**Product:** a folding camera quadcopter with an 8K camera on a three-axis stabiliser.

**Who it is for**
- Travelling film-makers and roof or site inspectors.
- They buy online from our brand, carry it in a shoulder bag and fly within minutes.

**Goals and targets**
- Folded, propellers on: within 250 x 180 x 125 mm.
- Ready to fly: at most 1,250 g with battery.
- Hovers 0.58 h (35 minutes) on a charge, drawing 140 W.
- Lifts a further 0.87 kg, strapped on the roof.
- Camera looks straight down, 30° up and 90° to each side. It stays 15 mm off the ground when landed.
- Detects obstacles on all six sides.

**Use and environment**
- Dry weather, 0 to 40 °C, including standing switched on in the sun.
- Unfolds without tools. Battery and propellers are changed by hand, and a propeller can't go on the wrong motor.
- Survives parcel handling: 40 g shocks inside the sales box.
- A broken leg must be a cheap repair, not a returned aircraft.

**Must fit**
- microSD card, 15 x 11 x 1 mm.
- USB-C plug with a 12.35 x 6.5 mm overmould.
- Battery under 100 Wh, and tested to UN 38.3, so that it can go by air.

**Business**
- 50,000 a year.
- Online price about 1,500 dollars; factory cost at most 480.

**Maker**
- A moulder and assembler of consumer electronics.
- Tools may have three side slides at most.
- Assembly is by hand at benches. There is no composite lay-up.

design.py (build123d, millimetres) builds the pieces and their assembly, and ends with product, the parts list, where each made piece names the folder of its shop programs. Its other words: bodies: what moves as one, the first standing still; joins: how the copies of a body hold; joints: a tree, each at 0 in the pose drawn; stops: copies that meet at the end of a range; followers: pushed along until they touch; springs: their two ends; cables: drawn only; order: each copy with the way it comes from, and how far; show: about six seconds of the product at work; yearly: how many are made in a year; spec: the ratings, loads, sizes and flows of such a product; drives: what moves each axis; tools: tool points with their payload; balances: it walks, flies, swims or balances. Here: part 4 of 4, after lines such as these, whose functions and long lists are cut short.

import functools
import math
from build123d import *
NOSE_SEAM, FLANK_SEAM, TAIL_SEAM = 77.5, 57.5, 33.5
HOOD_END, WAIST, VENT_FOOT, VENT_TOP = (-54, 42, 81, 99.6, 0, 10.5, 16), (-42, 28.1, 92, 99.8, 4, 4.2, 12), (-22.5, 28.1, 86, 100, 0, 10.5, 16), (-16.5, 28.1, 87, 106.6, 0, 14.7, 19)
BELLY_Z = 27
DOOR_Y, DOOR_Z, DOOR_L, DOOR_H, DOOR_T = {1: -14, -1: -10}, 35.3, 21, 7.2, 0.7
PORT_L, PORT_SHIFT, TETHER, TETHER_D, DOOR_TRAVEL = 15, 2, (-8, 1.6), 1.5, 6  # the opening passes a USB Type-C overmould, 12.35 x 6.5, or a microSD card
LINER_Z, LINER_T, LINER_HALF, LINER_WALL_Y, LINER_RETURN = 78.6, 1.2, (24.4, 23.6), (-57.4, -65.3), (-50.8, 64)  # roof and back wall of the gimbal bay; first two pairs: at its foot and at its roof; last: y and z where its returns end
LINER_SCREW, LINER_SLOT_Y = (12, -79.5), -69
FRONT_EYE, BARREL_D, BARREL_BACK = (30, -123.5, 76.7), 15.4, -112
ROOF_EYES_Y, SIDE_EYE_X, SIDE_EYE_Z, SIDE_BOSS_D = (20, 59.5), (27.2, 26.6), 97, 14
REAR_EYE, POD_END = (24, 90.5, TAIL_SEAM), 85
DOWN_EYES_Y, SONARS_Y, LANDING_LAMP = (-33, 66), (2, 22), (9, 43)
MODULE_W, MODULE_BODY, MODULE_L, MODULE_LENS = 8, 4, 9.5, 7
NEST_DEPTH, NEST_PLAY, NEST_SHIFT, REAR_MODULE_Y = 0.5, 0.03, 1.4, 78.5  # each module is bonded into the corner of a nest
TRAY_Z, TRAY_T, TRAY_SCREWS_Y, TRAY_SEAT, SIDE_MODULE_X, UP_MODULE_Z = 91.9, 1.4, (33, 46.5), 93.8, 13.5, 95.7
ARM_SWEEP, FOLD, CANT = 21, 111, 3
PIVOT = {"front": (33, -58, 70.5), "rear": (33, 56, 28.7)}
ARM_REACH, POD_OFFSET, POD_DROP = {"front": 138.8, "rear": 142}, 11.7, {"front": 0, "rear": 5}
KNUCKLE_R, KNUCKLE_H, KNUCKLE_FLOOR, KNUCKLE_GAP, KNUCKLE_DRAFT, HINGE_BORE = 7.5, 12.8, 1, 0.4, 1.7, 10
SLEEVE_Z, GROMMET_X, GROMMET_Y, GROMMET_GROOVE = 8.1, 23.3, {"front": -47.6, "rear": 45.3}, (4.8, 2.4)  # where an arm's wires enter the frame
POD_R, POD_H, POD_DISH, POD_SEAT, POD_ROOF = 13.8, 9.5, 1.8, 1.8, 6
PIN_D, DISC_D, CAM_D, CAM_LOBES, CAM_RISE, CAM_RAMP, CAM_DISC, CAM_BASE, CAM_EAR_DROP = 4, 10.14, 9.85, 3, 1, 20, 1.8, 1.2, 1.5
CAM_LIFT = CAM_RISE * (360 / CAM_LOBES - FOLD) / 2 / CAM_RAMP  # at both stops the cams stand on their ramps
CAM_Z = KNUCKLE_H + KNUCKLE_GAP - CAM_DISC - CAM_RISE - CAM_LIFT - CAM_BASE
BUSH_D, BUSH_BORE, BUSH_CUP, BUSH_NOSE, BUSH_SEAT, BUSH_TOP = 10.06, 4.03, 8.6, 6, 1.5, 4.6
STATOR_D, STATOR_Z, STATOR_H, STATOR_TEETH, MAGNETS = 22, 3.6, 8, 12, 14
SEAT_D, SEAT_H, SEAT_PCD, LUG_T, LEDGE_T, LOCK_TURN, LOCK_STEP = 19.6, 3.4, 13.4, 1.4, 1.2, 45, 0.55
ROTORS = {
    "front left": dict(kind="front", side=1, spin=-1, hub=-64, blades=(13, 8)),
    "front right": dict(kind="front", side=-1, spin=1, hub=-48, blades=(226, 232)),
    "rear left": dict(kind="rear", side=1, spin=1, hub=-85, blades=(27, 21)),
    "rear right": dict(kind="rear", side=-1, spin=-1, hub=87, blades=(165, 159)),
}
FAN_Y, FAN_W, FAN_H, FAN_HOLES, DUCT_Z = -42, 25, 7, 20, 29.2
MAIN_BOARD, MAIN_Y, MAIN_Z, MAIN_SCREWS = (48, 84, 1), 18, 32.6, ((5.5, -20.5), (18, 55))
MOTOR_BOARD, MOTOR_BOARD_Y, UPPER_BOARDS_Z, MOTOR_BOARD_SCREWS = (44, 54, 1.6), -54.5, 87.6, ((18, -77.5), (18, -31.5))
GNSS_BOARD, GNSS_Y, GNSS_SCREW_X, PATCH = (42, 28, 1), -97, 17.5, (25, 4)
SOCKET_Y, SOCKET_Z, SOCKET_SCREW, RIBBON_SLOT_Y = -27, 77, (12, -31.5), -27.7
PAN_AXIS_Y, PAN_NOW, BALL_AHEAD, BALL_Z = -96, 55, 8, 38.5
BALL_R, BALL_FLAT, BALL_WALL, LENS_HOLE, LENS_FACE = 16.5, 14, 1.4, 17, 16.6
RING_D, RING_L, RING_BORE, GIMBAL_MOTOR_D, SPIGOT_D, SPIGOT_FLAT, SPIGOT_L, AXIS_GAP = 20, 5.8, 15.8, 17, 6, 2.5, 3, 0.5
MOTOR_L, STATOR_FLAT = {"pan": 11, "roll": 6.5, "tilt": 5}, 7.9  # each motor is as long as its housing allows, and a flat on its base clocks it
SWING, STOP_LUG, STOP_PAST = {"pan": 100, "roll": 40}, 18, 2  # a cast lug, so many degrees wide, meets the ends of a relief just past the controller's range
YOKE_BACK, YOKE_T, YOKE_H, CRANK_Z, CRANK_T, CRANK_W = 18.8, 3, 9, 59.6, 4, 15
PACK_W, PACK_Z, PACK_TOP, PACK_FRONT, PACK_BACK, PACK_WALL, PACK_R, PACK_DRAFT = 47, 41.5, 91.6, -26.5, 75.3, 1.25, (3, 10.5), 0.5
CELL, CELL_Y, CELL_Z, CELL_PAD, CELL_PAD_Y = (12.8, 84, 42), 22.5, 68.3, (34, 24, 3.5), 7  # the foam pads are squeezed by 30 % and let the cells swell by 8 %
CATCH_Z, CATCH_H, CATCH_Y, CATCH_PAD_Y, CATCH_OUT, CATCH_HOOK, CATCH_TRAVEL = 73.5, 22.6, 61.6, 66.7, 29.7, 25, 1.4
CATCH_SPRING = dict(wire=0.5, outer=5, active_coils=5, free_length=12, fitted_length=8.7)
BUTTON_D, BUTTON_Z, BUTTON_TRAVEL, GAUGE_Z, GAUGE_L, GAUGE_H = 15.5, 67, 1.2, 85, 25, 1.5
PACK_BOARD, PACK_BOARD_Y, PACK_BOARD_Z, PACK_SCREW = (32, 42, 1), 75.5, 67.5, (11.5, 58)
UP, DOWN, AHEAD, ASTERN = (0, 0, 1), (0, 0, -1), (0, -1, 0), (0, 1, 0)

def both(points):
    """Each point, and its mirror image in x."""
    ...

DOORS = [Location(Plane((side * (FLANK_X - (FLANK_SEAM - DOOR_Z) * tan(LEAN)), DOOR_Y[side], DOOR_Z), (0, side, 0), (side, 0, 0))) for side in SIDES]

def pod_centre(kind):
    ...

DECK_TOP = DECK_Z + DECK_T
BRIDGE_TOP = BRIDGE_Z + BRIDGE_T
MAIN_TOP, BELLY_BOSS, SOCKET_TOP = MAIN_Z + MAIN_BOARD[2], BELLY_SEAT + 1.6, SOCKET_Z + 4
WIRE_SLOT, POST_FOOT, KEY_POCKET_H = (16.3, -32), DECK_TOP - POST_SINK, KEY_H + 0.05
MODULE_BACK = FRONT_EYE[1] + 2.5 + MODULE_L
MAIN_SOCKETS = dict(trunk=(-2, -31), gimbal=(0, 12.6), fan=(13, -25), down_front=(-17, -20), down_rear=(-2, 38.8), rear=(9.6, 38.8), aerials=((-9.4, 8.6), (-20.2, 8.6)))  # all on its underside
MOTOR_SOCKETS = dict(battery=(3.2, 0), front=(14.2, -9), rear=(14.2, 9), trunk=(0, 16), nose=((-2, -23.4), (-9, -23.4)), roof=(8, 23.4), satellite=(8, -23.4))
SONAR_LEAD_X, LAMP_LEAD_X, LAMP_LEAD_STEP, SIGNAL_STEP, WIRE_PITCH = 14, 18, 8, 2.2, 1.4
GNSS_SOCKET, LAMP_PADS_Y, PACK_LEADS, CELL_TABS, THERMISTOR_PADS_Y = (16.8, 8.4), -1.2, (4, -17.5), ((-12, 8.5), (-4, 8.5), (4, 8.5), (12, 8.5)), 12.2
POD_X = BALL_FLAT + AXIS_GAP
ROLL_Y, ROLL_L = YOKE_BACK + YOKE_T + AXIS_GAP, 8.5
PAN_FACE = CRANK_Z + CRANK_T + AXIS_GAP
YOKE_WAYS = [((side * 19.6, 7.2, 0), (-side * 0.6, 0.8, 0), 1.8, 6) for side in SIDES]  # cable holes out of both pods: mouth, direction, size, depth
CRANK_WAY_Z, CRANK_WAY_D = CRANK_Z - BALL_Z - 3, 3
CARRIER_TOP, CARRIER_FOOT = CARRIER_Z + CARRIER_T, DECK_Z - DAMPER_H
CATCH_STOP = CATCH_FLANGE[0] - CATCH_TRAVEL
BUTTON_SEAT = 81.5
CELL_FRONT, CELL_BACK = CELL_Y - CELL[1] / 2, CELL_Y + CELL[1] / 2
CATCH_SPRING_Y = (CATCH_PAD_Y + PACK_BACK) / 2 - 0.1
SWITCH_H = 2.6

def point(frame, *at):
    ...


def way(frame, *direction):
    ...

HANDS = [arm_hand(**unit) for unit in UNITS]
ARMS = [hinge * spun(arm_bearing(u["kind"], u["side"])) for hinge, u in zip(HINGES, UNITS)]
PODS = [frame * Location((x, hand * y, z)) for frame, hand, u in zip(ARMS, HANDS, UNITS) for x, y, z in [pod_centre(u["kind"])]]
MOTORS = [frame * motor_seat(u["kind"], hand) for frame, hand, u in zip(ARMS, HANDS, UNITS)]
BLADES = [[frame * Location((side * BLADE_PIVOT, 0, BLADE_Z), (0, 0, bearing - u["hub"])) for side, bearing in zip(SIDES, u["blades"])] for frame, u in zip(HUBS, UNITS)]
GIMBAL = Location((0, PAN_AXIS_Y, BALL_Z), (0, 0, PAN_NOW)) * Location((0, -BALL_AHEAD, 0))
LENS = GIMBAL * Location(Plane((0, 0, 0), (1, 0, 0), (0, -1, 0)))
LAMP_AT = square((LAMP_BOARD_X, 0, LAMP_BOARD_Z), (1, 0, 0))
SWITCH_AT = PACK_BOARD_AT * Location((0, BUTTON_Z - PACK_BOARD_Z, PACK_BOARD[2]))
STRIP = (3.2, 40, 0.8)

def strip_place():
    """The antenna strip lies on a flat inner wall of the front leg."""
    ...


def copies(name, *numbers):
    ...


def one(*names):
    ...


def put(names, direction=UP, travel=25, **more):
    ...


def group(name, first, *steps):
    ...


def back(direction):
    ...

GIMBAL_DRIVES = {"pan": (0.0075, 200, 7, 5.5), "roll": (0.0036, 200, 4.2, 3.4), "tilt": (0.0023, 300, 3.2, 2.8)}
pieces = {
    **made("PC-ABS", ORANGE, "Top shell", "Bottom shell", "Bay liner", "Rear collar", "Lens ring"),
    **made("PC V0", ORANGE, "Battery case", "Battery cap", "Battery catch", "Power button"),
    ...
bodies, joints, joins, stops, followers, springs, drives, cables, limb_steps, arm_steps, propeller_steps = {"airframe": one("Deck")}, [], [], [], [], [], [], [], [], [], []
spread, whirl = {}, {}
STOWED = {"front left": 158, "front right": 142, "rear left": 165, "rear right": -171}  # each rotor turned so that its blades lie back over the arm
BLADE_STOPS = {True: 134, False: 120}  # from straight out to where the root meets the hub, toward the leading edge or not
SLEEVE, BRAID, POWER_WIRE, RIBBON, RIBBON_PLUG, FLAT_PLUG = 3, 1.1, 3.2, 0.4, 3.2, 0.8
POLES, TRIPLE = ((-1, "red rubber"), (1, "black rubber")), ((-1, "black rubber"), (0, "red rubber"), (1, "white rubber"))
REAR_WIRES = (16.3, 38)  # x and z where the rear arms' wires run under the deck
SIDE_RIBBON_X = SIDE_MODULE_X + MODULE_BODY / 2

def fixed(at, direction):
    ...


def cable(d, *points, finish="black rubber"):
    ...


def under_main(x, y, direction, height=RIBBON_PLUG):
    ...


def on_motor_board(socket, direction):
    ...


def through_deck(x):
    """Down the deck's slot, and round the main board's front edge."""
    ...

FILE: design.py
for k, (place, unit) in enumerate(ROTORS.items()):
    n, kind, side, spin, hand, frame, motor = k + 1, unit["kind"], unit["side"], unit["spin"], HANDS[k], ARMS[k], MOTORS[k]
    name, pair, handing = place.capitalize(), k % 2 + 1, "Anticlockwise" if spin > 0 else "Clockwise"
    limb, cover, foot, seat, carrier = f"{name} arm-1", f"{name} cover-1", f"{kind.capitalize()} leg-{pair}", f"{handing} seat-{k // 2 + 1}", "Nose frame-1" if kind == "front" else "Deck-1"
    blades, aerial = copies(f"{handing} blade", k // 2 * 2 + 1, k // 2 * 2 + 2), copies("Leg antenna", n) if kind == "front" else []
    outer, inner, rivets = (copies(piece, 2 * n - 1, 2 * n) for piece in ("Bearing outer ring", "Bearing inner ring", "Blade rivet"))
    foot_screws, seat_screws, pod_screws = copies("Short screw", *range(8 + 3 * n, 11 + 3 * n)), copies("Seat screw", *range(3 * n - 2, 3 * n + 1)), copies("Boss screw", 2 * n + 1, 2 * n + 2)
    base, winding, shaft, cap, iron, magnets, clip, spacer, hub_spring, plate, lens, lamp, pin, cam, spring, bush, washer, pin_clip = (
        f"{piece}-{n}" for piece in ("Motor base", "Stator", "Motor shaft", "Bell cap", "Flux ring", "Magnet set", "Shaft clip", "Shaft shim", "Propeller spring", "Hub plate", "Lamp lens", "Lamp board",
                                     "Hinge pin", "Sliding cam", "Hinge spring", "Hinge bush", "Hinge washer", "Hinge clip"))
    centre = f"{handing} hub-{k // 2 + 1}"
    arm_body, cam_body, rotor, axis = f"{place} arm", f"{place} cam", f"{place} rotor", way(motor, *UP)
    bodies[arm_body] = [limb, cover, foot, *aerial, lens, lamp, *pod_screws, base, winding, *outer, *foot_screws, bush, spring]
    bodies[cam_body] = [cam]
    bodies[rotor] = [cap, shaft, iron, magnets, clip, spacer, *inner, seat, *seat_screws, hub_spring, centre, plate, *rivets]
    rear = place.replace("front", "rear")
    after = {f"{rear} rotor": STOWED[rear]} | ({f"{rear} fold": -side * FOLD, rotor: STOWED[place]} if kind == "front" else {})
    joints += [{"name": f"{place} fold", "type": "hinge", "on": "airframe", "moves": arm_body, "at": point(frame, 0, 0, KNUCKLE_H / 2), "axis": UP, "range": sorted((0, -hand * FOLD)), "holds_by": [cam, pin], "after": after},
               {"name": cam_body, "type": "slide", "on": arm_body, "moves": cam_body, "at": point(frame, 0, 0, CAM_Z), "axis": UP, "range": [CAM_LIFT - CAM_RISE, 0]},
               {"name": rotor, "type": "hinge", "on": arm_body, "moves": rotor, "at": point(motor, 0, 0, STATOR_Z + STATOR_H / 2), "axis": axis}]
    stops += [{"joint": f"{place} fold", "at": angle, "between": [limb, carrier]} for angle in (0, -hand * FOLD)]
    followers.append({"joint": cam_body, "between": [cam, pin], "toward": 1})
    springs.append({"copy": spring, "from": [arm_body, point(frame, 0, 0, BUSH_SEAT)], "to": [cam_body, point(frame, 0, 0, CAM_Z)]})
    drives.append({"joint": rotor, "by": [winding, magnets], "rated": 0.09, "peak": 0.12, "speed": 57000, "brake": False})
    whirl[rotor] = spin * 1440
    for number, (copy, bearing) in enumerate(zip(blades, unit["blades"])):
        swing, body = (unit["hub"] + 180 * number - bearing + 180) % 360 - 180, f"{place} blade {number + 1}"
        bodies[body], spread[body] = [copy], swing
        joints.append({"name": body, "type": "hinge", "on": rotor, "moves": body, "at": point(BLADES[k][number], 0, 0, 0), "axis": axis, "holds_by": "load",
                       "range": sorted((0, swing + math.copysign(BLADE_STOPS[swing * spin > 0], swing)))})
    joins += [[cover, limb, "glue"], [lens, foot, "glue"], [lamp, limb, "glue"], *([strip, foot, "glue"] for strip in aerial), [winding, base, "glue"], *([race, base, "glue"] for race in outer),
              [bush, limb, "press"], [hub_spring, cap, "press"], [shaft, cap, "press"], [iron, cap, "glue"], [magnets, iron, "glue"], [clip, shaft, "snap"], [pin_clip, pin, "snap"], [f"Grommet-{n}", carrier, "glue"],
              *([race, shaft, "press"] for race in inner),  # a light press on j5 journals: each bearing is pushed on by its inner ring while the shaft's top end stands on the anvil; the clip holds the bell
              [centre, seat, "snap"]]  # a sprung bayonet, which the rotor's drag turns home
    limb_steps += [
        group(f"{place} bell", cap, put(shaft, axis, 32), put([outer[1], inner[1]], back(axis)), put(iron, back(axis)), put(magnets, back(axis)), put(hub_spring, axis), put(seat, axis), put(seat_screws, axis)),
        group(f"{place} motor", base, put(winding, axis), put(f"@{place} bell", axis, 30), put([outer[0], inner[0]], back(axis)), put(spacer, back(axis)), put(clip, way(motor, -1, 0, 0), 20)),
        group(f"{place} foot", foot, put(lens, way(PODS[k], 1, 0, 0)), *(put(strip, way(PODS[k] * strip_place(), 0, 1, 0), 55) for strip in aerial)),
        group(f"{place} limb", limb, put(f"@{place} motor", axis), put(foot_screws, back(axis)), put(lamp, DOWN), put(cover, DOWN), put(f"@{place} foot", DOWN), put(pod_screws, DOWN),
              put(bush), put(spring), put(cam), put(pin), put(washer, DOWN), put(pin_clip, way(frame, -1, 0, 0), 20)),
        group(f"{place} propeller", centre, put(blades[(lower := ((unit["blades"][0] - unit["hub"]) % 360 < 180) == (spin > 0))], axis), put(blades[not lower], axis), put(plate, axis), put(rivets, axis))]
    arm_steps += [{"put": [f"@{place} limb"], "path": [[0, 0, -4], [side * 40, 0, 0]]}, put(f"Hinge screw-{n}"), put(f"Grommet-{n}", DOWN, 12)]
    propeller_steps += [put(f"@{place} propeller", axis, turn={"at": point(motor, 0, 0, 0), "axis": axis, "angle": spin * LOCK_TURN})]
    on_arm = lambda at, direction: (arm_body, point(frame, at[0], hand * at[1], at[2]), way(frame, direction[0], hand * direction[1], direction[2]))
    in_body = lambda at, direction: ("airframe", (side * at[0], *at[1:]), (side * direction[0], *direction[1:]))
    reach, _, drop = pod_centre(kind)
    along_arm = [on_arm((reach - 8.5, POD_OFFSET, drop + POD_H + 2), (-0.25, 0, -1)), on_arm((reach - 19, POD_OFFSET - 4, drop + 4.5), (-1, -0.45, 0.1)), on_arm((reach - 42, 2.5, 7), (-1, 0, 0.1)),
                 on_arm((22, 2.2, SLEEVE_Z), (-1, 0, 0)), on_arm((11.2, -3, SLEEVE_Z), (-0.65, -0.76, 0))]
    z = PIVOT[kind][2] + SLEEVE_Z
    in_pod = lambda at, direction: on_arm((reach + at[0], POD_OFFSET + at[1], drop + at[2]), direction)
    lead_x, lead_y = MOTOR_SOCKETS[kind]
    in_sleeve = [*along_arm[1:], *(in_body((GROMMET_X + dx, GROMMET_Y[kind], z), (-1, 0, 0)) for dx in (3.5, -2))]
    if kind == "front":
        x, y = MAIN_SOCKETS["aerials"][side < 0]
        cable(0.8, (arm_body, point(PODS[k] * strip_place(), 0, -STRIP[1] / 2, STRIP[2] / 2), UP), in_pod((-5.5, -hand * 1.5, 3), (-1, 0, 0.2)), *in_sleeve,
              in_body((9, -43, 66), DOWN), *through_deck(side * 5.5), under_main(x + 2, -8, (-0.3, 1, 0)), under_main(x, MAIN_Y + y - 1, ASTERN, 1.7))
        in_sleeve += [in_body((13.5, -55.5, z + 0.5), (0, -1, 0.1))]
    else:
        in_sleeve += [in_body((REAR_WIRES[0] - 2, 37, REAR_WIRES[1]), AHEAD), *(in_body((REAR_WIRES[0], y, REAR_WIRES[1]), AHEAD) for y in (22, -22.5)), in_body((WIRE_SLOT[0], -37.3, 52), UP)]
    cable(SLEEVE, along_arm[0], *in_sleeve, in_body((lead_x, MOTOR_BOARD_Y + lead_y, UPPER_BOARDS_Z), UP))
    for step, colour in TRIPLE:
        cable(0.5, (arm_body, point(PODS[k] * LAMP_AT, step * WIRE_PITCH, LAMP_PADS_Y, 0), way(PODS[k], -1, 0, 0)), in_pod((0, hand * step * 1.5, 3.2), (-1, 0, 0)), *in_sleeve,
              fixed((side * (lead_x + step * WIRE_PITCH), MOTOR_BOARD_Y + lead_y + math.copysign(LAMP_LEAD_STEP, lead_y), UPPER_BOARDS_Z), UP), finish=colour)


def belly_lead(x, y, radius, lead_x, step, colour):
    """From a sonar or landing lamp, in a loop under the main board, to its flat socket."""
    out = math.copysign(1, x)
    y += step * out * 1.2
    cable(0.5, fixed((x + out * radius, y, BELLY_Z + 3.2), (out, 0, 0)), under_main(out * (lead_x - 2), y - 5, AHEAD, 2.8), under_main(out * (lead_x - 2), y - 19, AHEAD, 2.8),
          under_main(out * (lead_x + 4.5), y - 19, ASTERN, 2.2), under_main(out * (lead_x + 4.5), y - 3, ASTERN, 1.4), under_main(out * (lead_x + 2), y, (-out, 0, 0), FLAT_PLUG), finish=colour)


for y in SONARS_Y:
    for step, colour in TRIPLE:
        belly_lead(0, y, 5, SONAR_LEAD_X, step, colour)
for side, colour in POLES:
    lead_x, lead_y = MOTOR_SOCKETS["battery"]
    cable(POWER_WIRE, fixed((side * lead_x, SOCKET_Y - 9, SOCKET_Z - 2), AHEAD), fixed((side * lead_x, MOTOR_BOARD_Y + lead_y, UPPER_BOARDS_Z), UP), finish=colour)
    cable(0.5, fixed((side * 0.7, SOCKET_Y - 9, SOCKET_Z + 2.5), AHEAD), fixed((0, MOTOR_BOARD_Y + lead_y + side * SIGNAL_STEP, UPPER_BOARDS_Z), UP))
    for d, x, step, finish in ((BRAID, PACK_LEADS[0], 0, colour), (0.5, 0, side * SIGNAL_STEP / 2, "white rubber")):
        under_cells = ((60, 45, AHEAD), (-18, 45, AHEAD), (-23.4, 50.5, UP), (-23.4, SOCKET_Z - 4, UP))
        cable(d, ("battery", (side * x, PACK_BOARD_Y, PACK_BOARD_Z + PACK_LEADS[1] + step), AHEAD), *(("battery", (side * x * 1.2 + step / 2, y, z), direction) for y, z, direction in under_cells), finish=finish)
    for k in (-1, 0, 1):
        x, z = CELL_TABS[k + 1 + (side > 0)]
        cable(BRAID, ("battery", (k * CELL[0] + side * 3, CELL_BACK, CELL_Z + 5), ASTERN), ("battery", (x, PACK_BOARD_Y, PACK_BOARD_Z + z), ASTERN), finish=colour)
    cable(0.4, ("battery", (side * WIRE_PITCH / 2, CELL_BACK, CELL_Z + 8), ASTERN), ("battery", (side * WIRE_PITCH / 2, PACK_BOARD_Y, PACK_BOARD_Z + THERMISTOR_PADS_Y), ASTERN), finish="white rubber")
    x, y = MAIN_SOCKETS["fan"]
    cable(0.5, fixed((side * 0.4 + 3, FAN_Y + FAN_W / 2, DECK_TOP + 2), ASTERN), *through_deck(side * 0.4 + 3)[1:], under_main(x + side * 0.6, MAIN_Y + y - 2.5, ASTERN, FLAT_PLUG), finish=colour)
    for x, y in both([LANDING_LAMP]):
        belly_lead(x, y, 3, LAMP_LEAD_X, side / 2, colour)
    x, y = socket = MOTOR_SOCKETS["nose"][side < 0]
    cable(RIBBON, fixed((side * (FRONT_EYE[0] - MODULE_W / 2), MODULE_BACK - 2, FRONT_EYE[2] + 2), (-side, 0, 0)), fixed((side * 12, -112.5, 81.5), (-side, 0.3, 0)), fixed((side * 5, -103, 81.7), ASTERN),
          fixed((0.6 * x, -88, 82), (0, 1, 0.3)), fixed((0.6 * x, -83.6, BRIDGE_TOP + 0.3), (0, 0.5, 1)), fixed((0.7 * x, -82.25, UPPER_BOARDS_Z + 2), UP), on_motor_board(socket, ASTERN))
    x, y = MAIN_SOCKETS["rear"]
    cable(RIBBON, fixed((side * (REAR_EYE[0] - MODULE_W / 2), REAR_MODULE_Y + 2, TAIL_SEAM + 1.5), (-side, -0.3, 0)), fixed((side * 14, 74, 33.5), (-side * 0.2, -1, -0.2)), under_main(side * x, MAIN_Y + y + 2, AHEAD))
    cable(RIBBON, fixed((side * SIDE_RIBBON_X, ROOF_EYES_Y[1] - MODULE_W / 2, 96), AHEAD), fixed((side * SIDE_RIBBON_X, ROOF_EYES_Y[0] + MODULE_W / 2, 96), AHEAD))
    cable(RIBBON, fixed((side * SIDE_RIBBON_X, ROOF_EYES_Y[0] - MODULE_W / 2, 96), AHEAD), fixed((side * 7, -22, 94.5), AHEAD), on_motor_board((side * MOTOR_SOCKETS["roof"][0], MOTOR_SOCKETS["roof"][1]), AHEAD))
cable(RIBBON, fixed((0, ROOF_EYES_Y[1] - MODULE_W / 2, UP_MODULE_Z + 2), AHEAD), fixed((5, 46.5, UP_MODULE_Z + 2), AHEAD), fixed((5, 33, UP_MODULE_Z + 2), AHEAD), fixed((2, ROOF_EYES_Y[0] + MODULE_W / 2, UP_MODULE_Z + 2), AHEAD))
cable(RIBBON, fixed((0, ROOF_EYES_Y[0] - MODULE_W / 2, UP_MODULE_Z + 2), AHEAD), fixed((0, -22, 94.5), AHEAD), on_motor_board((0, MOTOR_SOCKETS["roof"][1]), AHEAD))
x, y = MAIN_SOCKETS["down_front"]
cable(RIBBON, fixed((-2, DOWN_EYES_Y[0] + MODULE_W / 2, MAIN_TOP + 0.5), ASTERN), fixed((-3, -26.3, 31.5), DOWN), under_main(-5, -22.5, (-0.5, 1, 0), 3.6), under_main(-10, -8, ASTERN, 3.6),
      under_main(-10, 14, ASTERN, 3.6), under_main(x, 14, AHEAD), under_main(x, MAIN_Y + y, AHEAD))
x, y = MAIN_SOCKETS["down_rear"]
cable(RIBBON, fixed((3, DOWN_EYES_Y[1] - MODULE_W / 2, MAIN_TOP), (0, -1, -1)), fixed((3.4, 60.8, 31.5), (0, -0.3, -1)), under_main(3.4, 57, AHEAD), under_main(3.4, 33, AHEAD), under_main(x, 33, ASTERN), under_main(x, MAIN_Y + y, ASTERN))
x, y = MAIN_SOCKETS["trunk"]
cable(RIBBON, fixed((0, MOTOR_BOARD_Y + MOTOR_SOCKETS["trunk"][1], UPPER_BOARDS_Z - RIBBON_PLUG), AHEAD), fixed((11, -44, 78), (0.3, 0, -1)), fixed((8, -42, 66), (-0.4, 0.5, -1)), *through_deck(0), under_main(x, MAIN_Y + y, ASTERN))
cable(RIBBON, fixed((GNSS_SOCKET[0], GNSS_Y + GNSS_SOCKET[1], UPPER_BOARDS_Z + GNSS_BOARD[2] + RIBBON_PLUG), ASTERN), on_motor_board(MOTOR_SOCKETS["satellite"], (-0.5, 1, 0)))

# The gimbal cable runs through the bushed hollow shafts, where it twists; each motor's leads join it. It is threaded bare and its plug is soldered on last.
on_gimbal = lambda body, at, direction: (body, point(GIMBAL, *at), way(GIMBAL, *direction))
crank_back = ROLL_Y + ROLL_L


def from_carrier(x, pin):
    """To that place along the gimbal's socket."""
    u, v = MAIN_SOCKETS["gimbal"]
    under_roof = (CARRIER_TOP + LINER_Z) / 2 + 0.2
    return [fixed((x / 2, PAN_AXIS_Y + 9, under_roof), ASTERN), fixed((x, LINER_SLOT_Y - 4, under_roof), ASTERN), fixed((x, LINER_SLOT_Y + 4.5, LINER_Z + 2.4), ASTERN), fixed((x, -58.5, 72), (0, 0.4, -1)),
            fixed((x, -42, 57), (0, 1, -0.3)), *through_deck(x - 1), under_main(x - 6, -6, ASTERN), under_main(u + pin, MAIN_Y + v - 3, ASTERN), under_main(u + pin, MAIN_Y + v - 1.5, ASTERN)]


def along_yoke(side):
    (x, y, _), (u, v, _), _, _ = YOKE_WAYS[side < 0]
    return [on_gimbal("roll", (x + 1.5 * u, y + 1.5 * v, 0), (u, v, 0)), on_gimbal("roll", (x + 6.5 * u, y + 6.5 * v, 0), (u, v, 0)), on_gimbal("roll", (side * 10, 17.2, 0), (-side, 0.3, 0)),
            on_gimbal("roll", (side * 2.4, 17.3, 0), (-side, 0, 0)), on_gimbal("roll", (side * 0.3, YOKE_BACK + 0.8, 0), ASTERN)]


pan_back, roll_back, behind_roll = PAN_FACE + MOTOR_L["pan"], ROLL_Y + MOTOR_L["roll"], crank_back - 1.3
up_crank = [on_gimbal("pan", (0, behind_roll, 7), UP), on_gimbal("pan", (0, crank_back - 1.6, 12), UP), on_gimbal("pan", (0, ROLL_Y + 2.4, CRANK_WAY_Z), AHEAD), on_gimbal("pan", (0, BALL_AHEAD + 2.5, CRANK_WAY_Z), AHEAD),
            on_gimbal("pan", (0, BALL_AHEAD, CRANK_Z - BALL_Z), UP), fixed((0, PAN_AXIS_Y, pan_back - 0.5), UP), fixed((0, PAN_AXIS_Y + 2.7, pan_back + 2.15), ASTERN)]
through_roll = [on_gimbal("pan", (0, roll_back - 1.3, 0), ASTERN), on_gimbal("pan", (0, behind_roll, 2), UP), *up_crank]
cable(0.5, on_gimbal("camera", (-7.5, 0, 0), (-1, 0, 0)), on_gimbal("camera", (-POD_X - 3, 0, 0), (-1, 0, 0)), on_gimbal("roll", (-POD_X - RING_L + 1.1, 1.8, 0), ASTERN),
      on_gimbal("roll", (-POD_X - RING_L + 1.1, 6.2, 0), ASTERN), *along_yoke(-1), *through_roll, *from_carrier(-2, 4))
for phase in (-1, 0, 1):
    step = 0.9 * phase
    cable(0.3, fixed((step, PAN_AXIS_Y + 5.2, pan_back - 0.9), (0, 0.4, 1)), *from_carrier(-2.8 + step / 2, phase - 5))
    cable(0.3, on_gimbal("roll", (POD_X + MOTOR_L["tilt"] - 0.5, 5.6, step), (0.4, 1, 0)), *along_yoke(1), *through_roll, *from_carrier(-2, phase + 1))
    cable(0.3, on_gimbal("pan", (step, roll_back - 0.8, 4.9), (0, 1, 0.6)), *up_crank[1:], *from_carrier(-2, phase - 2))

ahead, left = way(GIMBAL, *AHEAD), way(GIMBAL, 1, 0, 0)
bodies |= {
    "pan": one("Crank arm", "Set screw", "Pan rotor", "Roll stator") + ["Pod cap-3", *copies("Shaft bush", 1, 3)],
    "roll": ["Yoke-1", "Roll rotor-1", "Tilt stator-1", "Bearing outer ring-9", *copies("Pod cap", 1, 2), *copies("Yoke bush", 1, 2), "Shaft bush-2"],
    "camera": one("Camera front", "Camera back", "Lens bezel", "Camera glass", "Camera module", "Sensor pad", "Idler pin", "Tilt rotor") + ["Bearing inner ring-9", "Idler bush-1", *copies("Camera screw", 1, 2)],
    "battery": one("Battery case", "Battery cap", "Battery plug", "Battery board", "Switch body", "Gauge window") + copies("Cell", 1, 2, 3) + copies("Cell pad", 1, 2) + copies("End pad", 1, 2, 3, 4) + copies("Boss screw", 11, 12) + copies("Catch spring", 1, 2),
    "left catch": ["Battery catch-1"], "right catch": ["Battery catch-2"], "button": one("Power button"), "plunger": one("Switch plunger"), "left door": ["Port door-1"], "right door": ["Port door-2"],
}
joints += [
    {"name": "pan", "type": "hinge", "on": "airframe", "moves": "pan", "at": [0, PAN_AXIS_Y, PAN_FACE + 2], "axis": UP, "range": [-SWING["pan"] - PAN_NOW, SWING["pan"] - PAN_NOW]},
    {"name": "roll", "type": "hinge", "on": "pan", "moves": "roll", "at": point(GIMBAL, 0, ROLL_Y + 2, 0), "axis": ahead, "range": [-SWING["roll"], SWING["roll"]]},
    {"name": "tilt", "type": "hinge", "on": "roll", "moves": "camera", "at": point(GIMBAL, 0, 0, 0), "axis": back(left), "range": [-135, 45]},
    {"name": "battery", "type": "slide", "on": "airframe", "moves": "battery", "at": [0, PACK_BACK, CELL_Z], "axis": ASTERN, "range": [0, 115], "comes_out": True,
     "after": {"left catch": CATCH_TRAVEL, "right catch": CATCH_TRAVEL}, "holds_by": ["Battery catch-1", "Top shell-1"]},
    {"name": "button", "type": "slide", "on": "battery", "moves": "button", "at": [0, BUTTON_SEAT, BUTTON_Z], "axis": AHEAD, "range": [0, BUTTON_TRAVEL], "holds_by": "hand"},
    {"name": "plunger", "type": "slide", "on": "battery", "moves": "plunger", "at": point(SWITCH_AT, 0, 0, SWITCH_H), "axis": AHEAD, "range": [0, BUTTON_TRAVEL]},
]
stops += [{"joint": "battery", "at": 0, "between": one("Battery plug", "Battery socket")}, {"joint": "button", "at": 0, "between": one("Power button", "Battery cap")},
          {"joint": "button", "at": BUTTON_TRAVEL, "between": one("Power button", "Switch body")}]
followers.append({"joint": "plunger", "between": one("Switch plunger", "Power button"), "toward": -1})  # the switch's own dome pushes plunger and button back
for n, (name, side) in enumerate((("left catch", 1), ("right catch", -1)), 1):
    joints.append({"name": name, "type": "slide", "on": "battery", "moves": name, "at": [side * PACK_W / 2, CATCH_SPRING_Y, CATCH_Z], "axis": [-side, 0, 0], "range": [0, CATCH_TRAVEL]})
    stops += [{"joint": name, "at": 0, "between": [f"Battery catch-{n}", "Battery case-1"]}, {"joint": name, "at": CATCH_TRAVEL, "between": [f"Battery catch-{n}", "Battery cap-1"]}]
    springs.append({"copy": f"Catch spring-{n}", "from": ["battery", [side * CATCH_STOP, CATCH_SPRING_Y, CATCH_Z]], "to": [name, [side * (CATCH_STOP + CATCH_SPRING["fitted_length"]), CATCH_SPRING_Y, CATCH_Z]]})
for n, (name, place) in enumerate(zip(("left door", "right door"), DOORS), 1):
    door = [f"Port door-{n}", "Bottom shell-1"]
    joints.append({"name": name, "type": "turn-slide", "on": "airframe", "moves": name, "at": point(place, *TETHER, -DOOR_T), "axis": way(place, *UP), "range": {"slide": [0, DOOR_TRAVEL], "turn": [-100, 0]},
                   "after": {f"{name}.slide": DOOR_TRAVEL}, "holds_by": door})
    stops += [{"joint": f"{name}.slide", "at": at, "between": door} for at in (0, DOOR_TRAVEL)]
drives += [{"joint": name, "by": one(f"{name.capitalize()} stator", f"{name.capitalize()} rotor"), "rated": rated, "peak": 2 * rated, "speed": speed, "brake": False} for name, (rated, speed, *_) in GIMBAL_DRIVES.items()]

GLUED = {  # what is bonded to what
    "Top shell-1": ["Vent grille-1", "Nose band-1", *copies("Window", *range(3, 9))],
    "Bottom shell-1": [*copies("Window", 9, 10), *copies("Vision module", 11, 12), *copies("Sonar", 1, 2), *copies("Landing lamp", 1, 2)],
    "Nose band-1": copies("Lens ring", 1, 2) + copies("Front window", 1, 2),
    "Rear collar-1": ["Window-1", "Vision module-3"], "Rear collar-2": ["Window-2", "Vision module-4"],
    "Nose frame-1": copies("Vision module", 1, 2) + copies("Rail pad", 1, 2), "Deck-1": copies("Vision module", 3, 4), "Sensor tray-1": copies("Vision module", *range(5, 11)),
    "Processor-1": ["Heat sink-1"], "Heat sink-1": ["Sink pad-1"], "Camera module-1": ["Sensor pad-1"],
    "Gimbal carrier-1": ["Pan stator-1"], "Crank arm-1": ["Roll stator-1", "Pod cap-3", "Shaft bush-3"],
    "Pan rotor-1": ["Shaft bush-1"], "Roll rotor-1": ["Shaft bush-2"], "Idler pin-1": ["Idler bush-1"],
    "Yoke-1": ["Roll rotor-1", "Tilt stator-1", "Bearing outer ring-9", *copies("Pod cap", 1, 2), *copies("Yoke bush", 1, 2)],
    "Camera front-1": ["Lens bezel-1", "Tilt rotor-1", "Idler pin-1"], "Lens bezel-1": one("Camera glass", "Camera module"),
    "Battery case-1": ["Battery plug-1", *copies("Cell pad", 1, 2)], "Cell-1": ["Cell-2", "Cell pad-2"], "Cell-2": copies("End pad", 1, 2, 3, 4), "Cell-3": ["Cell-2", "Cell pad-1"], "Battery cap-1": ["Gauge window-1"],
}
joins += [[copy, holder, "glue"] for holder, held in GLUED.items() for copy in held]

joins += [*([copy, "Main board-1", "solder"] for copy in one("Processor", "Inertial unit", "Radio module")),
          [*one("Patch antenna", "Satellite board"), "solder"], [*one("Switch body", "Battery board"), "solder"], [*one("Battery cap", "Battery case"), "weld"],
          *([f"Damper-{n}", holder, "snap"] for n in range(1, 5) for holder in ("Gimbal carrier-1", "Nose frame-1" if n < 3 else "Deck-1"))]

LEFT, RIGHT = (1, 0, 0), (-1, 0, 0)
order = [
    *limb_steps,
    group("nose", "Nose frame-1", put(copies("Vision module", 1, 2), AHEAD), put("Battery socket-1", DOWN, 50), put(copies("Frame screw", 9, 10), DOWN, 50),
          put("Bay liner-1", DOWN, 50), put(copies("Frame screw", 11, 12), DOWN, 50)),
    group("computer", "Main board-1", put(one("Processor", "Inertial unit", "Radio module")), put("Heat sink-1"), put("Sink pad-1")),
    group("receiver", "Satellite board-1", put("Patch antenna-1")),
    group("band", "Nose band-1", put(copies("Front window", 1, 2), AHEAD), put(copies("Lens ring", 1, 2), AHEAD)),
    group("tray", "Sensor tray-1", put(copies("Vision module", *range(5, 11)))),
    group("top", "Top shell-1", put("Vent grille-1"), put("@tray", DOWN, 80), put(copies("Boss screw", 1, 2), DOWN, 80), put(copies("Window", 3, 4)), put(copies("Window", 5, 7), LEFT), put(copies("Window", 6, 8), RIGHT)),
    group("bottom", "Bottom shell-1", put(copies("Vision module", 11, 12) + copies("Sonar", 1, 2) + copies("Landing lamp", 1, 2), UP, 60), put(copies("Window", 9, 10), DOWN)),
    group("camera", "Camera front-1", put("Lens bezel-1", ahead), put("Camera module-1", back(ahead)), put("Sensor pad-1", back(ahead)), put("Camera glass-1", ahead), put("Camera back-1", back(ahead)), put(copies("Camera screw", 1, 2), back(ahead))),
    group("yoke", "Yoke-1", *(put(f"Yoke bush-{n}", way(GIMBAL, *direction), 5) for n, (_, direction, *_) in enumerate(YOKE_WAYS, 1)), put(["Bearing outer ring-9", "Bearing inner ring-9"], back(left)),
          put("@camera", ahead, 40), put(one("Tilt stator", "Tilt rotor"), left), put("Idler pin-1", back(left)), put("Idler bush-1", back(left)), put("Pod cap-1", left), put("Pod cap-2", back(left))),
    group("crank", "Crank arm-1", put("Shaft bush-3", back(ahead)), put(one("Roll stator", "Roll rotor"), back(ahead)), put("Shaft bush-2", ahead), put("Pod cap-3", back(ahead)), put("@yoke", ahead, 30)),
    group("gimbal", "Gimbal carrier-1", put(one("Pan stator", "Pan rotor")), put("Shaft bush-1", DOWN), put(copies("Damper", 1, 2, 3, 4), UP, 55), put("@crank", DOWN, 50), put("Set screw-1", ahead)),
    group("cells", "Cell-2", put("Cell-1", RIGHT), put("Cell-3", LEFT), put("Cell pad-1", LEFT), put("Cell pad-2", RIGHT), put(copies("End pad", 1, 2), AHEAD), put(copies("End pad", 3, 4), ASTERN)),
    group("gauge", "Battery board-1", put(one("Switch body", "Switch plunger"), ASTERN)),
    group("pack cap", "Battery cap-1", put(one("Power button", "Gauge window"), AHEAD), put("@gauge", AHEAD), put(copies("Boss screw", 11, 12), AHEAD)),
    group("left catch", "Battery catch-1", put("Catch spring-1", RIGHT)), group("right catch", "Battery catch-2", put("Catch spring-2", LEFT)),
    group("pack", "Battery case-1", put("Battery plug-1", ASTERN, 115), put("@cells", ASTERN, 105), put(["@left catch", "@right catch"], ASTERN), put("@pack cap", ASTERN)),
    {"put": ["Deck-1"]}, put("Fan-1"), put(copies("Fan screw", 1, 2)), put(copies("Vision module", 3, 4), ASTERN), put("@nose"), put(copies("Frame screw", 1, 2, 3, 4), DOWN),
    *arm_steps, put("@computer", DOWN), put(copies("Short screw", 1, 2, 3, 4), DOWN), put("@gimbal", DOWN, 80),
    put(copies("Rail pad", 1, 2)), put("Motor board-1"), put("@receiver"), put(copies("Short screw", *range(5, 11))),
    put(copies("Rear collar", 1, 2), ASTERN), put(copies("Window", 1, 2), ASTERN), put("@top", UP, 90),
    {"put": ["@bottom"], "path": [[0, 0, -12], [0.85, -8, 0], [0, 0, -70]]},  # the bay passes over the gimbal
    put(copies("Frame screw", 5, 6, 7, 8) + copies("Shell screw", *range(1, 7)), DOWN), put("@band", AHEAD), put("Port door-1", LEFT), put("Port door-2", RIGHT),
    put("@pack", ASTERN, 125, aside={"Battery catch-1": [-CATCH_TRAVEL, 0, 0], "Battery catch-2": [CATCH_TRAVEL, 0, 0]}), *propeller_steps,
]

product = {
    "name": "Folding camera quadcopter",
    "yearly": 50000,
    "balances": True,
    "pieces": pieces, "bodies": bodies, "joins": joins, "joints": joints, "stops": stops, "followers": followers, "springs": springs, "drives": drives, "cables": cables, "order": order,
    # A payload is strapped on the roof, midway between the four rotors.
    "tools": [{"on": "Top shell-1", "at": [0, 0, VENT_TOP[3]], "payload_kg": 0.87}, {"on": "Camera front-1", "at": point(LENS, 0, 0, LENS_FACE), "payload_kg": 0}],
    "show": [
        {"move": {**spread, "pan": -PAN_NOW}, "seconds": 1.2},
        {"light": True, "move": {**whirl, "tilt": -90, "roll": 20}, "seconds": 1.8},
        {"move": {**{name: 2 * angle for name, angle in whirl.items()}, "pan": -PAN_NOW - 70, "tilt": 25, "roll": -20}, "seconds": 1.8, "steady": True},
        {"move": {**{name: 3 * angle for name, angle in whirl.items()}, "pan": -PAN_NOW, "tilt": 0, "roll": 0}, "seconds": 1.4},
    ],
    "spec": {"grams": 1127, "volts": 11.55, "watts": 140, "run_hours": 0.58},
}
